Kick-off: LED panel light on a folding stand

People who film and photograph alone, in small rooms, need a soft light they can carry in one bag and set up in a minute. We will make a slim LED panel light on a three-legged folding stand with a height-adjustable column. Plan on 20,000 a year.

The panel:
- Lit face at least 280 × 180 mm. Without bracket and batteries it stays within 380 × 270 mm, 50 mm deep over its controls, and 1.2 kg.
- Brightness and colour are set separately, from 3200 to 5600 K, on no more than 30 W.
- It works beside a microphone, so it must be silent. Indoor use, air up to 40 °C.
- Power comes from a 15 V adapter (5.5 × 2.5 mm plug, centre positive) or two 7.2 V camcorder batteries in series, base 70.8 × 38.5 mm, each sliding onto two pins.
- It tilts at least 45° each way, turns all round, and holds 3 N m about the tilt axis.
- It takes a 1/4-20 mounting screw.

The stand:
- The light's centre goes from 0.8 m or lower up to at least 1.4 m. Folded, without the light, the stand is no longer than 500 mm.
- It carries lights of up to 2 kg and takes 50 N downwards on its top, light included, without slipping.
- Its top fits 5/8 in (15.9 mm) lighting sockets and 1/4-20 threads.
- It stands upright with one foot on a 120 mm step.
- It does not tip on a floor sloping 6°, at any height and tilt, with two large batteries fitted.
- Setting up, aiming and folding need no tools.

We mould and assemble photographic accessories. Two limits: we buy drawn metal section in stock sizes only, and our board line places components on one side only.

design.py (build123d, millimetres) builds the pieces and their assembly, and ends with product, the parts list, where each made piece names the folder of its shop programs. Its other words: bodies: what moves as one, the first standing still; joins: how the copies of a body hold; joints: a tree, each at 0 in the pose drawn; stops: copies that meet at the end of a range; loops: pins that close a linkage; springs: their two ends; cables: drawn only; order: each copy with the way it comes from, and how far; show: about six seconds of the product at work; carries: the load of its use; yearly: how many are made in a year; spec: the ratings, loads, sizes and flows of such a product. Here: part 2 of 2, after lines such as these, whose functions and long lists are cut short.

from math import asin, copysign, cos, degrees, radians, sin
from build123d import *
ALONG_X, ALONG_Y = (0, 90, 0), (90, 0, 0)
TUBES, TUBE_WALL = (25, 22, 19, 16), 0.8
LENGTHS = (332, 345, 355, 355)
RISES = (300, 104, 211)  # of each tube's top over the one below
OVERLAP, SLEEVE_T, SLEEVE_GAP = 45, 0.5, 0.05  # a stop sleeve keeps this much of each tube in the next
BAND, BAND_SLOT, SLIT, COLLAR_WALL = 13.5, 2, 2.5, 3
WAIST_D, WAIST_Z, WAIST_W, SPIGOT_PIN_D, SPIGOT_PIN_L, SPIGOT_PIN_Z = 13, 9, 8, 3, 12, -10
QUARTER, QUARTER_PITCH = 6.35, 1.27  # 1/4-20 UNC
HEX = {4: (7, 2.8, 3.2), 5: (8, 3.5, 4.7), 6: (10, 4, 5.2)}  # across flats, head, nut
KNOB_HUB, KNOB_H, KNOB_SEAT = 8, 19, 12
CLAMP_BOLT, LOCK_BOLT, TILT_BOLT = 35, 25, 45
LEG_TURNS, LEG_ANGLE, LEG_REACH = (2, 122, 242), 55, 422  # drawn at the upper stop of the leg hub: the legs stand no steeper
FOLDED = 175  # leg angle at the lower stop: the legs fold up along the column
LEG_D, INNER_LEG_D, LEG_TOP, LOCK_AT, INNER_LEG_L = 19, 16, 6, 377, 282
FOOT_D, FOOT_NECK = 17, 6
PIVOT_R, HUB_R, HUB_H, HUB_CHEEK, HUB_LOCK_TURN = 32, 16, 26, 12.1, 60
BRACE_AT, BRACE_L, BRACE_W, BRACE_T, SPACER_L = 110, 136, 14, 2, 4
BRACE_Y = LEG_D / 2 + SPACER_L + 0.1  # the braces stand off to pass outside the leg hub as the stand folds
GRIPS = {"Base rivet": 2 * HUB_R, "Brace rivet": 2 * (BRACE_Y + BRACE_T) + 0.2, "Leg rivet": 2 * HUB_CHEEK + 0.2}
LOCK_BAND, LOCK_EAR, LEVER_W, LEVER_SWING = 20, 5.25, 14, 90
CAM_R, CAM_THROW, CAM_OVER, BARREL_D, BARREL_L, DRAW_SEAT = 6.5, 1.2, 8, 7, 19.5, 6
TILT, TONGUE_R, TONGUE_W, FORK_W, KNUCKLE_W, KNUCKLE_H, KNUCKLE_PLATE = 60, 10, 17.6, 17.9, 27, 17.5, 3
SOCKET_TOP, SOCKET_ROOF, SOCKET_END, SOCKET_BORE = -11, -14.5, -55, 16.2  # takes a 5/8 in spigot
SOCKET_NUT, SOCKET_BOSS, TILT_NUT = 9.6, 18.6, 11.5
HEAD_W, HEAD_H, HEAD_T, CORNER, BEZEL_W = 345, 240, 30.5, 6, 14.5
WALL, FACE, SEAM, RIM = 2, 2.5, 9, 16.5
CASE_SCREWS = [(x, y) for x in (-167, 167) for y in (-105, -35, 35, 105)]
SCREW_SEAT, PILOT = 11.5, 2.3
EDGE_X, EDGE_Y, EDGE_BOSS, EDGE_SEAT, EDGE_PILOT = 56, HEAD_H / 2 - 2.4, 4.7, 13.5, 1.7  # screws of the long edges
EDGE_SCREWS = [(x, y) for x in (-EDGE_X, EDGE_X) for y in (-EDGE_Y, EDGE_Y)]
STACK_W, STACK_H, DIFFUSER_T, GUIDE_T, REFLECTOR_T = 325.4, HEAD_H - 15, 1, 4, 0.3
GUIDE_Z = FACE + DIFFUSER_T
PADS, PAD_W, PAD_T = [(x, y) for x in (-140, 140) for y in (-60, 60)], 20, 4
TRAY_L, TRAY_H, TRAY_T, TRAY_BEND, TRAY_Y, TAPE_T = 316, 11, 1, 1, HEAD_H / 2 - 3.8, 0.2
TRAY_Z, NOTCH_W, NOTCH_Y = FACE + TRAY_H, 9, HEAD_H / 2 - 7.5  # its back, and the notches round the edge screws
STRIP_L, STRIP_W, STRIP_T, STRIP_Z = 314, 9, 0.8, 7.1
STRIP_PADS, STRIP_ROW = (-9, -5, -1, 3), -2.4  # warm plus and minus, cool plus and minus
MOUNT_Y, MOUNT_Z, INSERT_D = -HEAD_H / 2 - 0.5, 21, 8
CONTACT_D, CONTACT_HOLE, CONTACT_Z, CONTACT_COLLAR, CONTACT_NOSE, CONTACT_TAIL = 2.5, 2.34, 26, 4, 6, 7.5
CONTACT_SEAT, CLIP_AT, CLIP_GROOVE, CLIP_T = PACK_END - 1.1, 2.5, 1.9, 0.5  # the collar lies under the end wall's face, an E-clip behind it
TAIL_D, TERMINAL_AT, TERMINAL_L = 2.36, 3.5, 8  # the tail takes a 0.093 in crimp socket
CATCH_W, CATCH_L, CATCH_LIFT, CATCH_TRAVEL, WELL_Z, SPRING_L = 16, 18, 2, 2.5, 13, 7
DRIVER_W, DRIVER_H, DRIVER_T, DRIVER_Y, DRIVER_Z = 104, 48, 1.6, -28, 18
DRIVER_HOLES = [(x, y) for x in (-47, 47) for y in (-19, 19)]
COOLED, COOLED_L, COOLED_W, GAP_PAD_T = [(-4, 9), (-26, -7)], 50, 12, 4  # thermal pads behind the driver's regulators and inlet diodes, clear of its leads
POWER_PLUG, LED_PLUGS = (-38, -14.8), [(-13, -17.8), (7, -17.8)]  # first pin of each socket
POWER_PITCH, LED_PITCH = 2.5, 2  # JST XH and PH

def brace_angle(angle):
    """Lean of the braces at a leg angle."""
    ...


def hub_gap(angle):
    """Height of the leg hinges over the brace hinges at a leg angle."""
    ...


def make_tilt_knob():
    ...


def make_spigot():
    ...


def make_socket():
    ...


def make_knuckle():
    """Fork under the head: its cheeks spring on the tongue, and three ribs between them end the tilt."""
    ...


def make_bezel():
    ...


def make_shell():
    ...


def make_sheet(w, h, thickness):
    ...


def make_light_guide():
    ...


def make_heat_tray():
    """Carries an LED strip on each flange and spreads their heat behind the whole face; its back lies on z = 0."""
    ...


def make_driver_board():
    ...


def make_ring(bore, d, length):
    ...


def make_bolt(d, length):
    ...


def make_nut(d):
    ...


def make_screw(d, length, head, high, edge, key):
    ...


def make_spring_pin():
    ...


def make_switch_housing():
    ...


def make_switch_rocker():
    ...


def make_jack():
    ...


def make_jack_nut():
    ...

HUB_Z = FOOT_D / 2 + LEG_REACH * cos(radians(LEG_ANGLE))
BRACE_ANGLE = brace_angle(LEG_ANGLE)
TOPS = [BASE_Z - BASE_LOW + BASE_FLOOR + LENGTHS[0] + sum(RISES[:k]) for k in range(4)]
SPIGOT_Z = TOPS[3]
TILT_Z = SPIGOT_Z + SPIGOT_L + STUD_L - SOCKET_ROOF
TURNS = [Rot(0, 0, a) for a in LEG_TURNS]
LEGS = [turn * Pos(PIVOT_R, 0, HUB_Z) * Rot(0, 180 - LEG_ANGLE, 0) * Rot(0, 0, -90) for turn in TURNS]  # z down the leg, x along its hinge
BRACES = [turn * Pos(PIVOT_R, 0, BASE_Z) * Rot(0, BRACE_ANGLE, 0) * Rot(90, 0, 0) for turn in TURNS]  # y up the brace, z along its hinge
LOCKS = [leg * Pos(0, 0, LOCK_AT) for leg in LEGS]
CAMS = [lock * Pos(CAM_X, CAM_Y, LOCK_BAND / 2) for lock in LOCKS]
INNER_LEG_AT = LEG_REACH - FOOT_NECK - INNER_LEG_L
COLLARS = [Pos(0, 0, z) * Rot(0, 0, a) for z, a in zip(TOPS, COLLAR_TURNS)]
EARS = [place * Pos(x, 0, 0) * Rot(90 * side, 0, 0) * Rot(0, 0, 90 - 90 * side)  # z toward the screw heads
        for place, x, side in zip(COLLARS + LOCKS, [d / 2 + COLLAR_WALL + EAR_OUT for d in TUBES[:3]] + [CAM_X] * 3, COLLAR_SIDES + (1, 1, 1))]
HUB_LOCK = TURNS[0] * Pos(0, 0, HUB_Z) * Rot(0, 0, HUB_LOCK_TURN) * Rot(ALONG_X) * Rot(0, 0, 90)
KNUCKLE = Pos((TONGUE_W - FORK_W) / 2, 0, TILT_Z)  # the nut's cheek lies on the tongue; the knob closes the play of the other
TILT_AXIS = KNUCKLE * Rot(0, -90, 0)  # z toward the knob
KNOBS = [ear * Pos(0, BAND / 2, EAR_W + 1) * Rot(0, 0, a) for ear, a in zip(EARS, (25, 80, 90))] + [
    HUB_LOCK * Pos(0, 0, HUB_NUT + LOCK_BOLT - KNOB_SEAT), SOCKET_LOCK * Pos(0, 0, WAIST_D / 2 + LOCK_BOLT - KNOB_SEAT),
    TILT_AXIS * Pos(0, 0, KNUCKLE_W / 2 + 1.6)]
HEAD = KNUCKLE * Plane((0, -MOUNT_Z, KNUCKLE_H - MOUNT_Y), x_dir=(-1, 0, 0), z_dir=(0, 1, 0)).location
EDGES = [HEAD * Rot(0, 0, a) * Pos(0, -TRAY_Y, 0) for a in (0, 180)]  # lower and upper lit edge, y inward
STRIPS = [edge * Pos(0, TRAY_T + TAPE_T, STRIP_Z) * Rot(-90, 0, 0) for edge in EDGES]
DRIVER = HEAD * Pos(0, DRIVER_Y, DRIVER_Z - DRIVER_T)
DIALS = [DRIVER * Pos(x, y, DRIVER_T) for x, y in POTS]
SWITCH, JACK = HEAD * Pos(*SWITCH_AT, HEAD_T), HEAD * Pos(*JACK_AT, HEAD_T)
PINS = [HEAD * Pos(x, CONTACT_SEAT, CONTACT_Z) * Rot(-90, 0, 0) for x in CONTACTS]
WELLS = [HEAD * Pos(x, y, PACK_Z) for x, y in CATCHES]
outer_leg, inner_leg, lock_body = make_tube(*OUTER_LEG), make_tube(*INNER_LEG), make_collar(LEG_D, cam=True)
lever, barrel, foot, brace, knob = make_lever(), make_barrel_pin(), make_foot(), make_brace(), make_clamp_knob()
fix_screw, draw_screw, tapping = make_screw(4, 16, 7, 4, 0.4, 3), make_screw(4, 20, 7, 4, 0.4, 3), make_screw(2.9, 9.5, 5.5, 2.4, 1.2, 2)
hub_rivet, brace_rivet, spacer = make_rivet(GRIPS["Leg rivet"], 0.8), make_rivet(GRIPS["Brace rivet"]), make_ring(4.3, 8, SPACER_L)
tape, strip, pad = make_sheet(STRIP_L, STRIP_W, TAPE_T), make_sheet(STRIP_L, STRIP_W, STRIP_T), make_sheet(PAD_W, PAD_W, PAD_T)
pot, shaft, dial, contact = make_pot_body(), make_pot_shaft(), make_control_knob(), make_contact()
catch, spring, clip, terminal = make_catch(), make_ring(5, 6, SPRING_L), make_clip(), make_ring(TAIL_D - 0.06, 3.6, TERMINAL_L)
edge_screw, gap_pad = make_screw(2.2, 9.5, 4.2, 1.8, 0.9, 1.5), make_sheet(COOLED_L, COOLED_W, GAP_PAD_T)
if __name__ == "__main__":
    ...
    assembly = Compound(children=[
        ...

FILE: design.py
        *[leg * Pos(0, 0, LEG_REACH - FOOT_NECK) * foot for leg in LEGS],  # Foot
        *[place * lock_body for place in LOCKS],  # Leg lock
        *[place * Pos(0, 0, LOCK_BAND / 2) * lever for place in LOCKS],  # Cam lever
        *[place * barrel for place in CAMS],  # Barrel pin

        *[ear * Pos(0, LOCK_BAND / 2, -DRAW_SEAT) * Rot(180, 0, 0) * draw_screw for ear in EARS[3:]],  # Draw screw
        *[place * Pos(0, BRACE_L / 2, z) * brace for place in BRACES for z in (BRACE_Y, -BRACE_Y - BRACE_T)],  # Brace
        *[place * Pos(0, BRACE_L, z) * spacer for place in BRACES for z in (LEG_D / 2 + 0.05, 0.05 - BRACE_Y)],  # Brace spacer
        *[place * Pos(0, y, BRACE_Y + BRACE_T + 0.1) * brace_rivet for y in (0, BRACE_L) for place in BRACES],  # Brace rivet
        *[leg * Pos(HUB_CHEEK + 0.1, 0, 0) * Rot(ALONG_X) * hub_rivet for leg in LEGS],  # Leg rivet
        Pos(0, 0, SPIGOT_Z) * make_spigot(),  # Spigot-1
        Pos(TUBES[3] / 2 - 0.1, 0, SPIGOT_Z + SPIGOT_PIN_Z) * Rot(ALONG_X) * make_spring_pin(),  # Spigot pin-1
        Pos(0, 0, TILT_Z) * make_socket(),  # Socket-1
        KNUCKLE * make_knuckle(),  # Knuckle-1
        KNOBS[5] * make_tilt_knob(),  # Tilt knob-1
        KNOBS[5] * Pos(0, 0, KNOB_SEAT) * make_bolt(6, TILT_BOLT),  # Tilt bolt-1
        KNOBS[5] * Pos(0, 0, -1.6) * make_ring(6.4, 12, 1.6),  # Tilt washer-1
        TILT_AXIS * Pos(0, 0, -TILT_NUT - HEX[6][2]) * Rot(0, 0, 90) * make_nut(6),  # Tilt nut-1
        KNUCKLE * Pos(0, 0, KNUCKLE_H - KNUCKLE_PLATE) * Rot(180, 0, 0) * make_screw(QUARTER, 9.5, 11.1, 3.3, 2.5, 4),  # Mount screw-1
        KNUCKLE * Pos(0, 0, KNUCKLE_H) * make_ring(QUARTER, INSERT_D, 8),  # Mount insert-1
        HEAD * make_bezel(),  # Bezel-1
        HEAD * make_shell(),  # Rear shell-1
        *[HEAD * Pos(x, y, SCREW_SEAT) * tapping for x, y in CASE_SCREWS],  # Case screw
        *[HEAD * Pos(x, y, EDGE_SEAT) * edge_screw for x, y in EDGE_SCREWS],  # Edge screw
        HEAD * Pos(0, 0, FACE) * make_sheet(STACK_W, STACK_H, DIFFUSER_T),  # Diffuser-1
        HEAD * Pos(0, 0, GUIDE_Z) * make_light_guide(),  # Light guide-1
        HEAD * Pos(0, 0, GUIDE_Z + GUIDE_T) * make_sheet(STACK_W, STACK_H, REFLECTOR_T),  # Reflector-1
        *[HEAD * Pos(x, y, GUIDE_Z + GUIDE_T + REFLECTOR_T) * pad for x, y in PADS],  # Foam pad
        HEAD * Pos(0, 0, TRAY_Z) * Rot(0, 180, 0) * make_heat_tray(),  # Heat tray-1
        *[place * Pos(0, 0, -TAPE_T) * tape for place in STRIPS],  # Thermal tape
        *[place * strip for place in STRIPS],  # LED strip
        DRIVER * make_driver_board(),  # Driver board-1
        *[DRIVER * Pos(x, y, 0) * Rot(180, 0, 0) * tapping for x, y in DRIVER_HOLES],  # Board screw
        *[HEAD * Pos(x, y + DRIVER_Y, TRAY_Z) * gap_pad for x, y in COOLED],  # Thermal pad
        *[place * pot for place in DIALS],  # Potentiometer
        *[place * shaft for place in DIALS],  # Potentiometer shaft
        *[place * Pos(0, 0, HEAD_T - DRIVER_Z + 0.7) * dial for place in DIALS],  # Control knob
        SWITCH * make_switch_housing(),  # Switch-1
        SWITCH * Pos(0, 0, 1) * Rot(0, -10, 0) * make_switch_rocker(),  # Switch rocker-1
        JACK * make_jack(),  # DC socket-1
        JACK * Pos(0, 0, -WALL) * make_jack_nut(),  # DC socket nut-1
        *[place * contact for place in PINS],  # Contact pin
        *[place * Pos(0, 0, -CLIP_AT - CLIP_T) * clip for place in PINS],  # Contact clip
        *[place * Pos(0, 0, -TERMINAL_AT - TERMINAL_L) * terminal for place in PINS],  # Crimp terminal
        *[place * Rot(90, 0, 0) * catch for place in WELLS],  # Battery catch
        *[place * Pos(0, 0, -SPRING_L - 0.5) * spring for place in WELLS],  # Catch spring
    ])


def at(place, x=0, y=0, z=0):
    return [round(v, 4) for v in (place * Pos(x, y, z)).position]


def way(place, x=0, y=0, z=1):
    return [round(v, 6) for v in (place * Pos(x, y, z)).position - place.position]


def copies(name, count):
    return [f"{name}-{n + 1}" for n in range(count)]


def made(name, material, finish, **more):
    return {name: {"folder": name.lower().replace(" ", "_"), "material": material, "finish": finish, **more}}


def thread(male, d, pitch, z0, z1):
    return [{"male": male, "d": d, "pitch": pitch, "from": [0, 0, z0], "to": [0, 0, z1]}]


def joint(name, kind, on, place, axis, **more):
    """Each joint moves the body of its own name."""
    return {"name": name, "type": kind, "on": on, "moves": name, "at": at(place), "axis": way(place, *axis), **more}


def put(names, place=Pos(), toward=(0, 0, 1), travel=40):
    return {"put": [names] if isinstance(names, str) else names, "from": way(place, *toward), "travel": travel}


def group(name, *steps):
    return {"group": name, "steps": list(steps)}


def wire(colour, *points):
    return {"d": 1.4, "finish": f"{colour} plastic", "through": [["tilt", at(place, *p), way(place, *toward)] for place, p, toward in points]}


X, Y, Z, NX, NY, NZ = (1, 0, 0), (0, 1, 0), (0, 0, 1), (-1, 0, 0), (0, -1, 0), (0, 0, -1)
NYLON, BLACK = "PA6-GF30", "black plastic"
POT = "PCB potentiometer 9 mm, 10k linear, M7 bush, D shaft 15"
ROCKER = "snap-in rocker switch 21 x 15, on-off, 6 A"
BARREL_SOCKET = "DC power jack 5.5 x 2.5 with break contact, M12 neck, 24 V 5 A"
SECTIONS = ["frame", "second section", "third section", "top section"]
TUBE_NAMES = ["Base tube-1", "Second tube-1", "Third tube-1", "Top tube-1"]
COLLAR_NAMES = ["Large collar-1", "Middle collar-1", "Small collar-1"]
PLUG_NAMES = ["Large plug-1", "Middle plug-1", "Small plug-4"]
SLEEVE_NAMES = ["Large sleeve-1", "Middle sleeve-1", "Small sleeve-4"]
KNOB_JOINTS = ["lower clamp", "middle clamp", "upper clamp", "hub lock", "pan lock", "tilt lock"]
KNOB_NAMES = copies("Wing knob", 5) + ["Tilt knob-1"]
BOLT_NAMES = copies("Clamp bolt", 3) + copies("Lock bolt", 2) + ["Tilt bolt-1"]

pieces = {
    **made("Bezel", "ABS", "#96989b plastic"), **made("Rear shell", "ABS", BLACK), **made("Control knob", "ABS", BLACK),
    **made("Diffuser", "PC", "opal white plastic"), **made("Light guide", "acrylic", "clear"), **made("Reflector", "PET", "white plastic"),
    **made("Foam pad", "foam", "black foam"), **made("Heat tray", "aluminium 1050-H14", "aluminium"), **made("Hub shoe", "zinc", "zinc"),
    **made("LED strip", "FR4", "white paint"), **made("Driver board", "FR4", "green paint"), **made("Contact pin", "brass C260", "nickel"),
    **made("Catch spring", "stainless steel 304", "stainless steel"), **made("Spigot", "aluminium 6061-T6", "aluminium"),
    **made("Brace", "steel DC01", "black paint"), **made("Foot", "TPE", "black rubber"), **made("Leg hub", "zinc", "black paint"),
    **made("Barrel pin", "free-cutting steel 11SMnPb30", "zinc steel",
           threads=[{"male": False, "d": 4, "pitch": 0.7, "from": [0, -BARREL_D / 2, 0], "to": [0, BARREL_D / 2, 0]}]),
    **{n: {"bought": b} for n, b in {
        "Clamp bolt": f"ISO4017 M5x{CLAMP_BOLT}", "Lock bolt": f"ISO4017 M5x{LOCK_BOLT}", "Tilt bolt": f"ISO4017 M6x{TILT_BOLT}",
        "Fixing nut": "ISO4032 M4", "Knob nut": "ISO4032 M5", "Tilt nut": "ISO4032 M6",
        "Clamp washer": "ISO7089 M5", "Tilt washer": "ISO7089 M6", "Case screw": "TAPPING 2.9x9.5", "Board screw": "TAPPING 2.9x9.5",
        "Edge screw": "TAPPING 2.2x9.5", "Contact clip": f"DIN6799 {CLIP_GROOVE}"}.items()},
    **{n: {"bought": f"semi-tubular rivet 4 mm, {'low' if n == 'Leg rivet' else 'oval'} head, steel, for a grip of {grip:g}",
           "material": "steel", "finish": "zinc steel", "set": True} for n, grip in GRIPS.items()},
    "Thermal tape": {"bought": "thermally conductive transfer tape, ceramic-filled acrylic, 1.2 W/mK, 9 x 0.2", "material": "acrylic", "finish": "white plastic", "grams": 0.9},
    "Thermal pad": {"bought": f"soft thermal gap pad, ceramic-filled silicone, 1.5 W/mK, insulating, adhesive on both faces, {COOLED_L} x {COOLED_W} x {GAP_PAD_T}",
                    "material": "silicone", "finish": "grey rubber", "grams": 6},
    "Crimp terminal": {"bought": "push-on crimp socket for a 0.093 in (2.36 mm) pin, 0.5 mm2, 5 A", "material": "phosphor bronze", "finish": "tin", "grams": 0.3},

    "Fixing screw": {"bought": "ISO4762 M4x16", "finish": "zinc steel"},
    "Draw screw": {"bought": "ISO4762 M4x20"},  # sets the lock's grip, and has a nylon locking patch
    "Brace spacer": {"bought": f"round spacer M4 x {SPACER_L}, bore 4.3, outside 8, nylon", "material": "pa66", "finish": BLACK, "grams": 0.2},
    "Spigot pin": {"bought": f"slotted spring pin ISO 8752 {SPIGOT_PIN_D} x {SPIGOT_PIN_L}", "material": "spring steel", "finish": "blackened steel", "flexible": True},

    "Mount screw": {"bought": "button head socket screw 1/4-20 x 3/8, nylon locking patch", "material": "steel", "finish": "blackened steel",
                    "threads": thread(True, QUARTER, QUARTER_PITCH, 0, -9.5)},
    "Mount insert": {"bought": "knurled heat-set insert 1/4-20 x 8", "material": "brass", "finish": "brass", "threads": thread(False, QUARTER, QUARTER_PITCH, 0, 8)},
    "Potentiometer": {"bought": POT, "material": "zinc steel", "finish": "zinc steel", "grams": 3.4},
    "Potentiometer shaft": {"bought": POT, "material": "aluminium", "finish": "aluminium", "grams": 1.1},
    "Switch": {"bought": ROCKER, "material": "pa66", "finish": BLACK, "grams": 2.8},
    "Switch rocker": {"bought": ROCKER, "material": "pa66", "finish": BLACK, "grams": 0.9},
    "DC socket": {"bought": BARREL_SOCKET, "material": "pa6, glass-filled", "finish": BLACK, "grams": 2.6, "threads": thread(True, 12, 1, -14, 0)},
    "DC socket nut": {"bought": BARREL_SOCKET, "material": "brass", "finish": "nickel", "grams": 2.1, "threads": thread(False, 12, 1, -4.3, 0)},
}
for name in ("Base tube", "Second tube", "Third tube", "Top tube", "Outer leg", "Inner leg"):
    pieces |= made(name, "aluminium 6063-T6", "black anodised")
for name in ("Large collar", "Middle collar", "Small collar", "Leg lock", "Cam lever", "Brace hub", "Wing knob", "Tilt knob", "Socket", "Knuckle"):
    pieces |= made(name, NYLON, BLACK)
for name in ("Large plug", "Middle plug", "Small plug", "Battery catch"):
    pieces |= made(name, "acetal (POM)", BLACK)
for name in ("Large sleeve", "Middle sleeve", "Small sleeve", "Hub stop"):
    pieces |= made(name, "PVC", BLACK)

bodies = {
    "frame": ["Base tube-1", "Brace hub-1", "Base rivet-1", "Hub stop-1", *copies("Brace rivet", 3)],
    "second section": [], "third section": [], "top section": ["Spigot-1", "Spigot pin-1"],
    "hub": ["Leg hub-1", "Hub shoe-1", "Knob nut-4", *copies("Leg rivet", 3)],
    "pan": ["Socket-1", "Knob nut-5"],
    "tilt": ["Knuckle-1", "Tilt washer-1", "Tilt nut-1", "Mount screw-1", "Mount insert-1", "Bezel-1", "Rear shell-1", "Diffuser-1", "Light guide-1",
             "Reflector-1", "Heat tray-1", "Driver board-1", "Switch-1", "DC socket-1", "DC socket nut-1", *copies("Case screw", 8),
             *[c for name in ("Foam pad", "Edge screw", "Board screw", "Contact pin", "Contact clip", "Crimp terminal") for c in copies(name, 4)],
             *[c for name in ("Thermal tape", "Thermal pad", "LED strip", "Potentiometer", "Catch spring") for c in copies(name, 2)]],
    "power": ["Switch rocker-1"],
}
joints = [
    joint("hub", "slide", "frame", Pos(0, 0, HUB_Z), Z, range=[round(hub_gap(a) - hub_gap(LEG_ANGLE), 4) for a in (FOLDED, LEG_ANGLE)],
          after={"hub lock": 180}, holds_by=["Hub shoe-1", "Base tube-1"], lifted=True),
]
# The insert is melted in, and the nuts in hexagon pockets only wedge there until their bolts hold them
joins = [["Hub stop-1", "Base tube-1", "glue"], ["Spigot-1", "Top tube-1", "press"], ["Spigot pin-1", "Spigot-1", "press"], ["Mount insert-1", "Rear shell-1", "press"], ["Switch-1", "Rear shell-1", "snap"],
         ["Tilt nut-1", "Knuckle-1", "press"], ["Knob nut-5", "Socket-1", "press"], *[[c, "Rear shell-1", "glue"] for c in copies("Foam pad", 4)]]
for n, pin in enumerate(copies("Contact pin", 4), 1):
    joins += [[pin, "Rear shell-1", "press"], [f"Contact clip-{n}", pin, "snap"], [f"Crimp terminal-{n}", pin, "press"]]
stops = [{"joint": "hub", "at": joints[0]["range"][0], "between": ["Leg hub-1", "Brace hub-1"]},
         {"joint": "hub", "at": joints[0]["range"][1], "between": ["Leg hub-1", "Hub stop-1"]},
         *[{"joint": "tilt", "at": a, "between": ["Knuckle-1", "Socket-1"]} for a in (-TILT, TILT)]]
loops, springs = [], []
knob_groups = [group(name, put(bolt), put(knob)) for name, knob, bolt in zip(KNOB_JOINTS, KNOB_NAMES, BOLT_NAMES)]
order = [put("Base tube-1"), put("Brace hub-1", toward=NZ), put("Base rivet-1", TURNS[1], NX),
         group("hub", put("Leg hub-1"), put("Knob nut-4", toward=NZ), {"put": ["Hub shoe-1"], "path": [way(HUB_LOCK, z=-10), [0, 0, -30]]}), put("@hub", travel=190), put("Hub stop-1", travel=160)]

# Collars and leg locks are drawn with their play, which their screws close; a round tube can also turn in its open clamp
for k, (outer, inner) in enumerate(zip(SECTIONS, SECTIONS[1:])):
    n, tube, collar, plug, sleeve = k + 1, TUBE_NAMES[k + 1], COLLAR_NAMES[k], PLUG_NAMES[k], SLEEVE_NAMES[k]
    bodies[outer] += [collar, f"Fixing screw-{n}", f"Fixing nut-{n}", f"Knob nut-{n}", f"Clamp washer-{n}"]
    bodies[inner] += [tube, plug, sleeve]
    lands = COLLAR_NAMES[n] if n < 3 else "Socket-1"
    span = [2 * BAND + BAND_SLOT - RISES[k] if n < 3 else TOPS[k] + BAND - TILT_Z - SOCKET_END, LENGTHS[n] - OVERLAP - RISES[k]]
    joints += [joint(inner, "slide", outer, COLLARS[k], Z, range=span, after={KNOB_JOINTS[k]: 180}, holds_by=[collar, tube])]
    stops += [{"joint": inner, "at": span[0], "between": [lands, collar]}, {"joint": inner, "at": span[1], "between": [sleeve, collar]}]
    joins += [[collar, TUBE_NAMES[k], "clamp"], [f"Knob nut-{n}", collar, "press"], [plug, tube, "snap"], [sleeve, tube, "glue"]]
    order += [group(inner, put(tube), put(sleeve, toward=NZ, travel=60), put(plug, toward=NZ)), put(f"@{inner}", travel=LENGTHS[n]), put(collar, travel=LENGTHS[n]),
              put([f"Fixing nut-{n}", f"Knob nut-{n}"], EARS[k], NZ), put([f"Fixing screw-{n}", f"Clamp washer-{n}"], EARS[k]),
              knob_groups[k], put(f"@{KNOB_JOINTS[k]}", KNOBS[k])]

brace_swing = [round(BRACE_ANGLE - brace_angle(90) - 0.1, 1), round(BRACE_ANGLE - brace_angle(FOLDED) + 0.1, 1)]
for k, leg in enumerate(LEGS):
    n = k + 1
    outer, inner, lock, plug, sleeve = f"Outer leg-{n}", f"Inner leg-{n}", f"Leg lock-{n}", f"Small plug-{n}", f"Small sleeve-{n}"
    bodies[f"leg {n}"] = [outer, lock, f"Fixing screw-{n + 3}", f"Fixing nut-{n + 3}", f"Draw screw-{n}", f"Barrel pin-{n}", f"Brace rivet-{n + 3}",
                          f"Brace spacer-{2 * n - 1}", f"Brace spacer-{2 * n}"]
    bodies |= {f"brace {n}": [f"Brace-{2 * n - 1}", f"Brace-{2 * n}"], f"extension {n}": [inner, plug, sleeve, f"Foot-{n}"], f"lever {n}": [f"Cam lever-{n}"]}
    span = [LOCK_AT + LOCK_BAND + FOOT_NECK - LEG_REACH, LOCK_AT - OVERLAP - INNER_LEG_AT]
    joints += [joint(f"leg {n}", "hinge", "hub", leg, X, range=[0, FOLDED - LEG_ANGLE], lifted=True),
               joint(f"brace {n}", "hinge", "frame", BRACES[k], Z, range=brace_swing, lifted=True),
               joint(f"lever {n}", "hinge", f"leg {n}", CAMS[k], Z, range=[0, LEVER_SWING], holds_by=[f"Cam lever-{n}", lock]),
               joint(f"extension {n}", "slide", f"leg {n}", LOCKS[k], Z, range=span, after={f"lever {n}": LEVER_SWING}, holds_by=[lock, inner], lifted=True)]
    loops += [{"between": [f"brace {n}", f"leg {n}"], "at": at(leg, z=BRACE_AT), "axis": way(leg, *X)}]
    stops += [{"joint": f"extension {n}", "at": span[0], "between": [f"Foot-{n}", lock]}, {"joint": f"extension {n}", "at": span[1], "between": [sleeve, lock]},
              {"joint": f"lever {n}", "at": 0, "between": [f"Cam lever-{n}", lock]}, {"joint": f"lever {n}", "at": LEVER_SWING, "between": [f"Cam lever-{n}", f"Draw screw-{n}"]}]
    joins += [[lock, outer, "clamp"], [plug, inner, "snap"], [sleeve, inner, "glue"], [f"Foot-{n}", inner, "press"]]
    order += [group(f"leg {n}", put(outer), group(f"extension {n}", put(inner), put(sleeve, leg, NZ, 60), put(plug, leg, NZ)), put(f"@extension {n}", leg, travel=INNER_LEG_L),
                    put(lock, leg, travel=60), put(f"Fixing nut-{n + 3}", EARS[k + 3], NZ), put(f"Fixing screw-{n + 3}", EARS[k + 3]),
                    group(f"lever {n}", put(f"Cam lever-{n}"), put(f"Barrel pin-{n}", leg)), put(f"@lever {n}", leg, NY),
                    put(f"Draw screw-{n}", leg, Y), put(f"Foot-{n}", leg)),
              put(f"@leg {n}", leg), put(f"Leg rivet-{n}", leg, X),
              put(f"Brace spacer-{2 * n - 1}", BRACES[k]), put(f"Brace spacer-{2 * n}", BRACES[k], NZ),
              put(f"Brace-{2 * n - 1}", BRACES[k]), put(f"Brace-{2 * n}", BRACES[k], NZ), put([f"Brace rivet-{n}", f"Brace rivet-{n + 3}"], BRACES[k])]

# With the pan lock three turns out, the light also lifts off the spigot
joints += [joint("pan", "hinge", "top section", Pos(0, 0, TILT_Z), Z, after={"pan lock": 180}, holds_by=["Lock bolt-2", "Spigot-1"]),
           joint("tilt", "hinge", "pan", Pos(0, 0, TILT_Z), X, range=[-TILT, TILT], after={"tilt lock": 180}, holds_by=["Knuckle-1", "Socket-1"]),
           joint("power", "hinge", "tilt", SWITCH * Pos(0, 0, 1), Y, range=[0, 20], holds_by=["Switch rocker-1", "Switch-1"])]
for k, (name, on) in enumerate(zip(KNOB_JOINTS, SECTIONS[:3] + ["hub", "pan", "tilt"])):
    bodies[name] = [KNOB_NAMES[k], BOLT_NAMES[k]]
    joins += [[KNOB_NAMES[k], BOLT_NAMES[k], "overmould"]]
    joints += [joint(name, "screw", on, KNOBS[k], Z, range=[0, 11 * 360], pitch=1 if name == "tilt lock" else 0.8, comes_out=True)]
for k, name in enumerate(("brightness", "colour")):
    n = k + 1
    bodies |= {name: [f"Potentiometer shaft-{n}", f"Control knob-{n}"], f"catch {n}": [f"Battery catch-{n}"]}
    joints += [joint(name, "hinge", "tilt", DIALS[k], NZ, range=[-150, 150], holds_by=[f"Potentiometer shaft-{n}", f"Potentiometer-{n}"]),
               joint(f"catch {n}", "slide", "tilt", WELLS[k], NZ, range=[0, CATCH_TRAVEL])]
    stops += [{"joint": f"catch {n}", "at": z, "between": [f"Battery catch-{n}", "Rear shell-1"]} for z in (0, CATCH_TRAVEL)]
    springs += [{"copy": f"Catch spring-{n}", "from": ["tilt", at(WELLS[k], z=-SPRING_L - 0.5)], "to": [f"catch {n}", at(WELLS[k], z=-0.5)]}]
    joins += [[f"Battery catch-{n}", "Rear shell-1", "snap"], [f"Control knob-{n}", f"Potentiometer shaft-{n}", "press"], [f"Potentiometer-{n}", "Driver board-1", "solder"],
              [f"Thermal tape-{n}", "Heat tray-1", "glue"], [f"LED strip-{n}", f"Thermal tape-{n}", "glue"],
              [f"Thermal pad-{n}", "Driver board-1", "glue"], [f"Thermal pad-{n}", "Heat tray-1", "glue"]]

order += [
    put("Spigot-1"), put("Spigot pin-1", toward=X), knob_groups[3], put("@hub lock", KNOBS[3]),
    group("light", put("Bezel-1"), put("Diffuser-1", HEAD), put("Light guide-1", HEAD), put("Reflector-1", HEAD),
          group("tray", put("Heat tray-1"), *[put(f"{name}-{n}", edge, Y) for n, edge in enumerate(EDGES, 1) for name in ("Thermal tape", "LED strip")]),
          put("@tray", HEAD),
          group("back", put("Rear shell-1"), put("Mount insert-1", HEAD, NY),
                {"put": copies("Contact pin", 4), "path": [way(HEAD, 0, CONTACT_TAIL + 2, 0), way(HEAD, 0, 0, 20)]},
                put(copies("Contact clip", 4), HEAD, NZ),
                {"put": copies("Crimp terminal", 4), "path": [way(HEAD, 0, TERMINAL_AT - CONTACT_TAIL - 0.3, 0), way(HEAD, 0, 0, -30)]},
                put(copies("Catch spring", 2), HEAD), put(copies("Battery catch", 2), HEAD), put(["Switch-1", "Switch rocker-1"], HEAD),
                put("DC socket-1", HEAD), put("DC socket nut-1", HEAD, NZ),
                group("driver", put("Driver board-1"), *[put([f"Potentiometer-{n}", f"Potentiometer shaft-{n}"], HEAD) for n in (1, 2)]),
                put("@driver", HEAD, NZ), put(copies("Board screw", 4), HEAD, NZ), put(copies("Control knob", 2), HEAD), put(copies("Foam pad", 4), HEAD, NZ),
                put(copies("Thermal pad", 2), HEAD, NZ)),
          put("@back", HEAD), put(copies("Case screw", 8) + copies("Edge screw", 4), HEAD), put("Knuckle-1", toward=NZ), put("Mount screw-1", toward=NZ),
          put("Socket-1", toward=NZ), put("Tilt nut-1", toward=X), put("Tilt washer-1", toward=NX), knob_groups[5], put("@tilt lock", KNOBS[5])),
    put("@light", travel=50), put("Knob nut-5", toward=X), knob_groups[4], put("@pan lock", KNOBS[4]),
]

# Harness: the socket and two protected battery packs in series each feed a fuse and a diode on the driver board, and then the switch.
tag, tail, lug = -17.5, (0, 0, -TERMINAL_AT - TERMINAL_L), -19
inlet = [(DRIVER, (POWER_PLUG[0] + k * POWER_PITCH, POWER_PLUG[1], DRIVER_T + 2), Y) for k in range(5)]
cables = [
    wire("red", (JACK, (0, 0, tag), NX), (HEAD, (5, -70, 16), NX), (HEAD, (-32, -65, 19), NX), inlet[0]),
    wire("red", (PINS[0], tail, NZ), (HEAD, (-62, -106, 21), X), (HEAD, (-44, -90, 21), Y), inlet[1]),
    wire("blue", (PINS[1], tail, NZ), (HEAD, (-50, -106, 25), X), (HEAD, (0, -86, 14.5), X), (HEAD, (50, -106, 25), X), (PINS[2], tail, Z)),
    wire("black", (PINS[3], tail, NZ), (HEAD, (62, -106, 21), NX), (HEAD, (42, -88, 19), Y), (HEAD, (34, -73, 13), NX), (JACK, (0, 4, tag), NX)),
    wire("orange", (SWITCH, (0, 0, lug), Y), (HEAD, (-31, -66, 15), Y), inlet[2]),
    wire("black", (JACK, (0, -4, tag), NX), (HEAD, (0, -72, 15), NX), (HEAD, (-24, -62, 22), NX), inlet[3]),
    wire("orange", (SWITCH, (7, 0, lug), Y), (HEAD, (-24, -66, 14), Y), inlet[4]),
    *[wire(colour, (place, (STRIP_PADS[k], STRIP_ROW, STRIP_T), Z), (place, (STRIP_PADS[k], STRIP_ROW - 0.6, reach), Z),
           (HEAD, (x + k * LED_PITCH, -74, 16), Z), (DRIVER, (x + k * LED_PITCH, y, DRIVER_T + 2), Y))
      for place, (x, y), reach in zip(STRIPS, LED_PLUGS, (28, 178)) for k, colour in enumerate(("red", "yellow", "blue", "white"))],
]

product = {
    "name": "LED panel light on a folding light stand", "yearly": 20000,
    "pieces": pieces, "bodies": bodies, "joins": joins, "joints": joints, "stops": stops, "loops": loops, "springs": springs, "cables": cables, "order": order,
    "show": [{"move": {"upper clamp": 180}, "seconds": 0.4}, {"move": {"top section": 70}, "seconds": 1}, {"move": {"upper clamp": 0, "tilt lock": 180}, "seconds": 0.4},
             {"move": {"tilt": 25}, "seconds": 0.8}, {"move": {"tilt lock": 0, "power": 20}, "seconds": 0.4}, {"light": True, "seconds": 0.5},
             {"move": {"brightness": 150, "pan lock": 180}, "seconds": 0.8}, {"move": {"pan": 40}, "seconds": 1}, {"move": {"pan lock": 0}, "seconds": 0.4}],
    "carries": [{"on": ["Spigot-1"], "newtons": 20}],
    "spec": {"volts": 15, "watts": 25, "size": [None, None, 1330], "mates": [["Mount insert-1", "1/4-20"], ["Spigot-1", "1/4-20"]],
             "loads": [{"on": "Spigot-1", "newtons": 50, "way": NZ}, {"joint": "tilt", "newton_metres": 3}]},
}
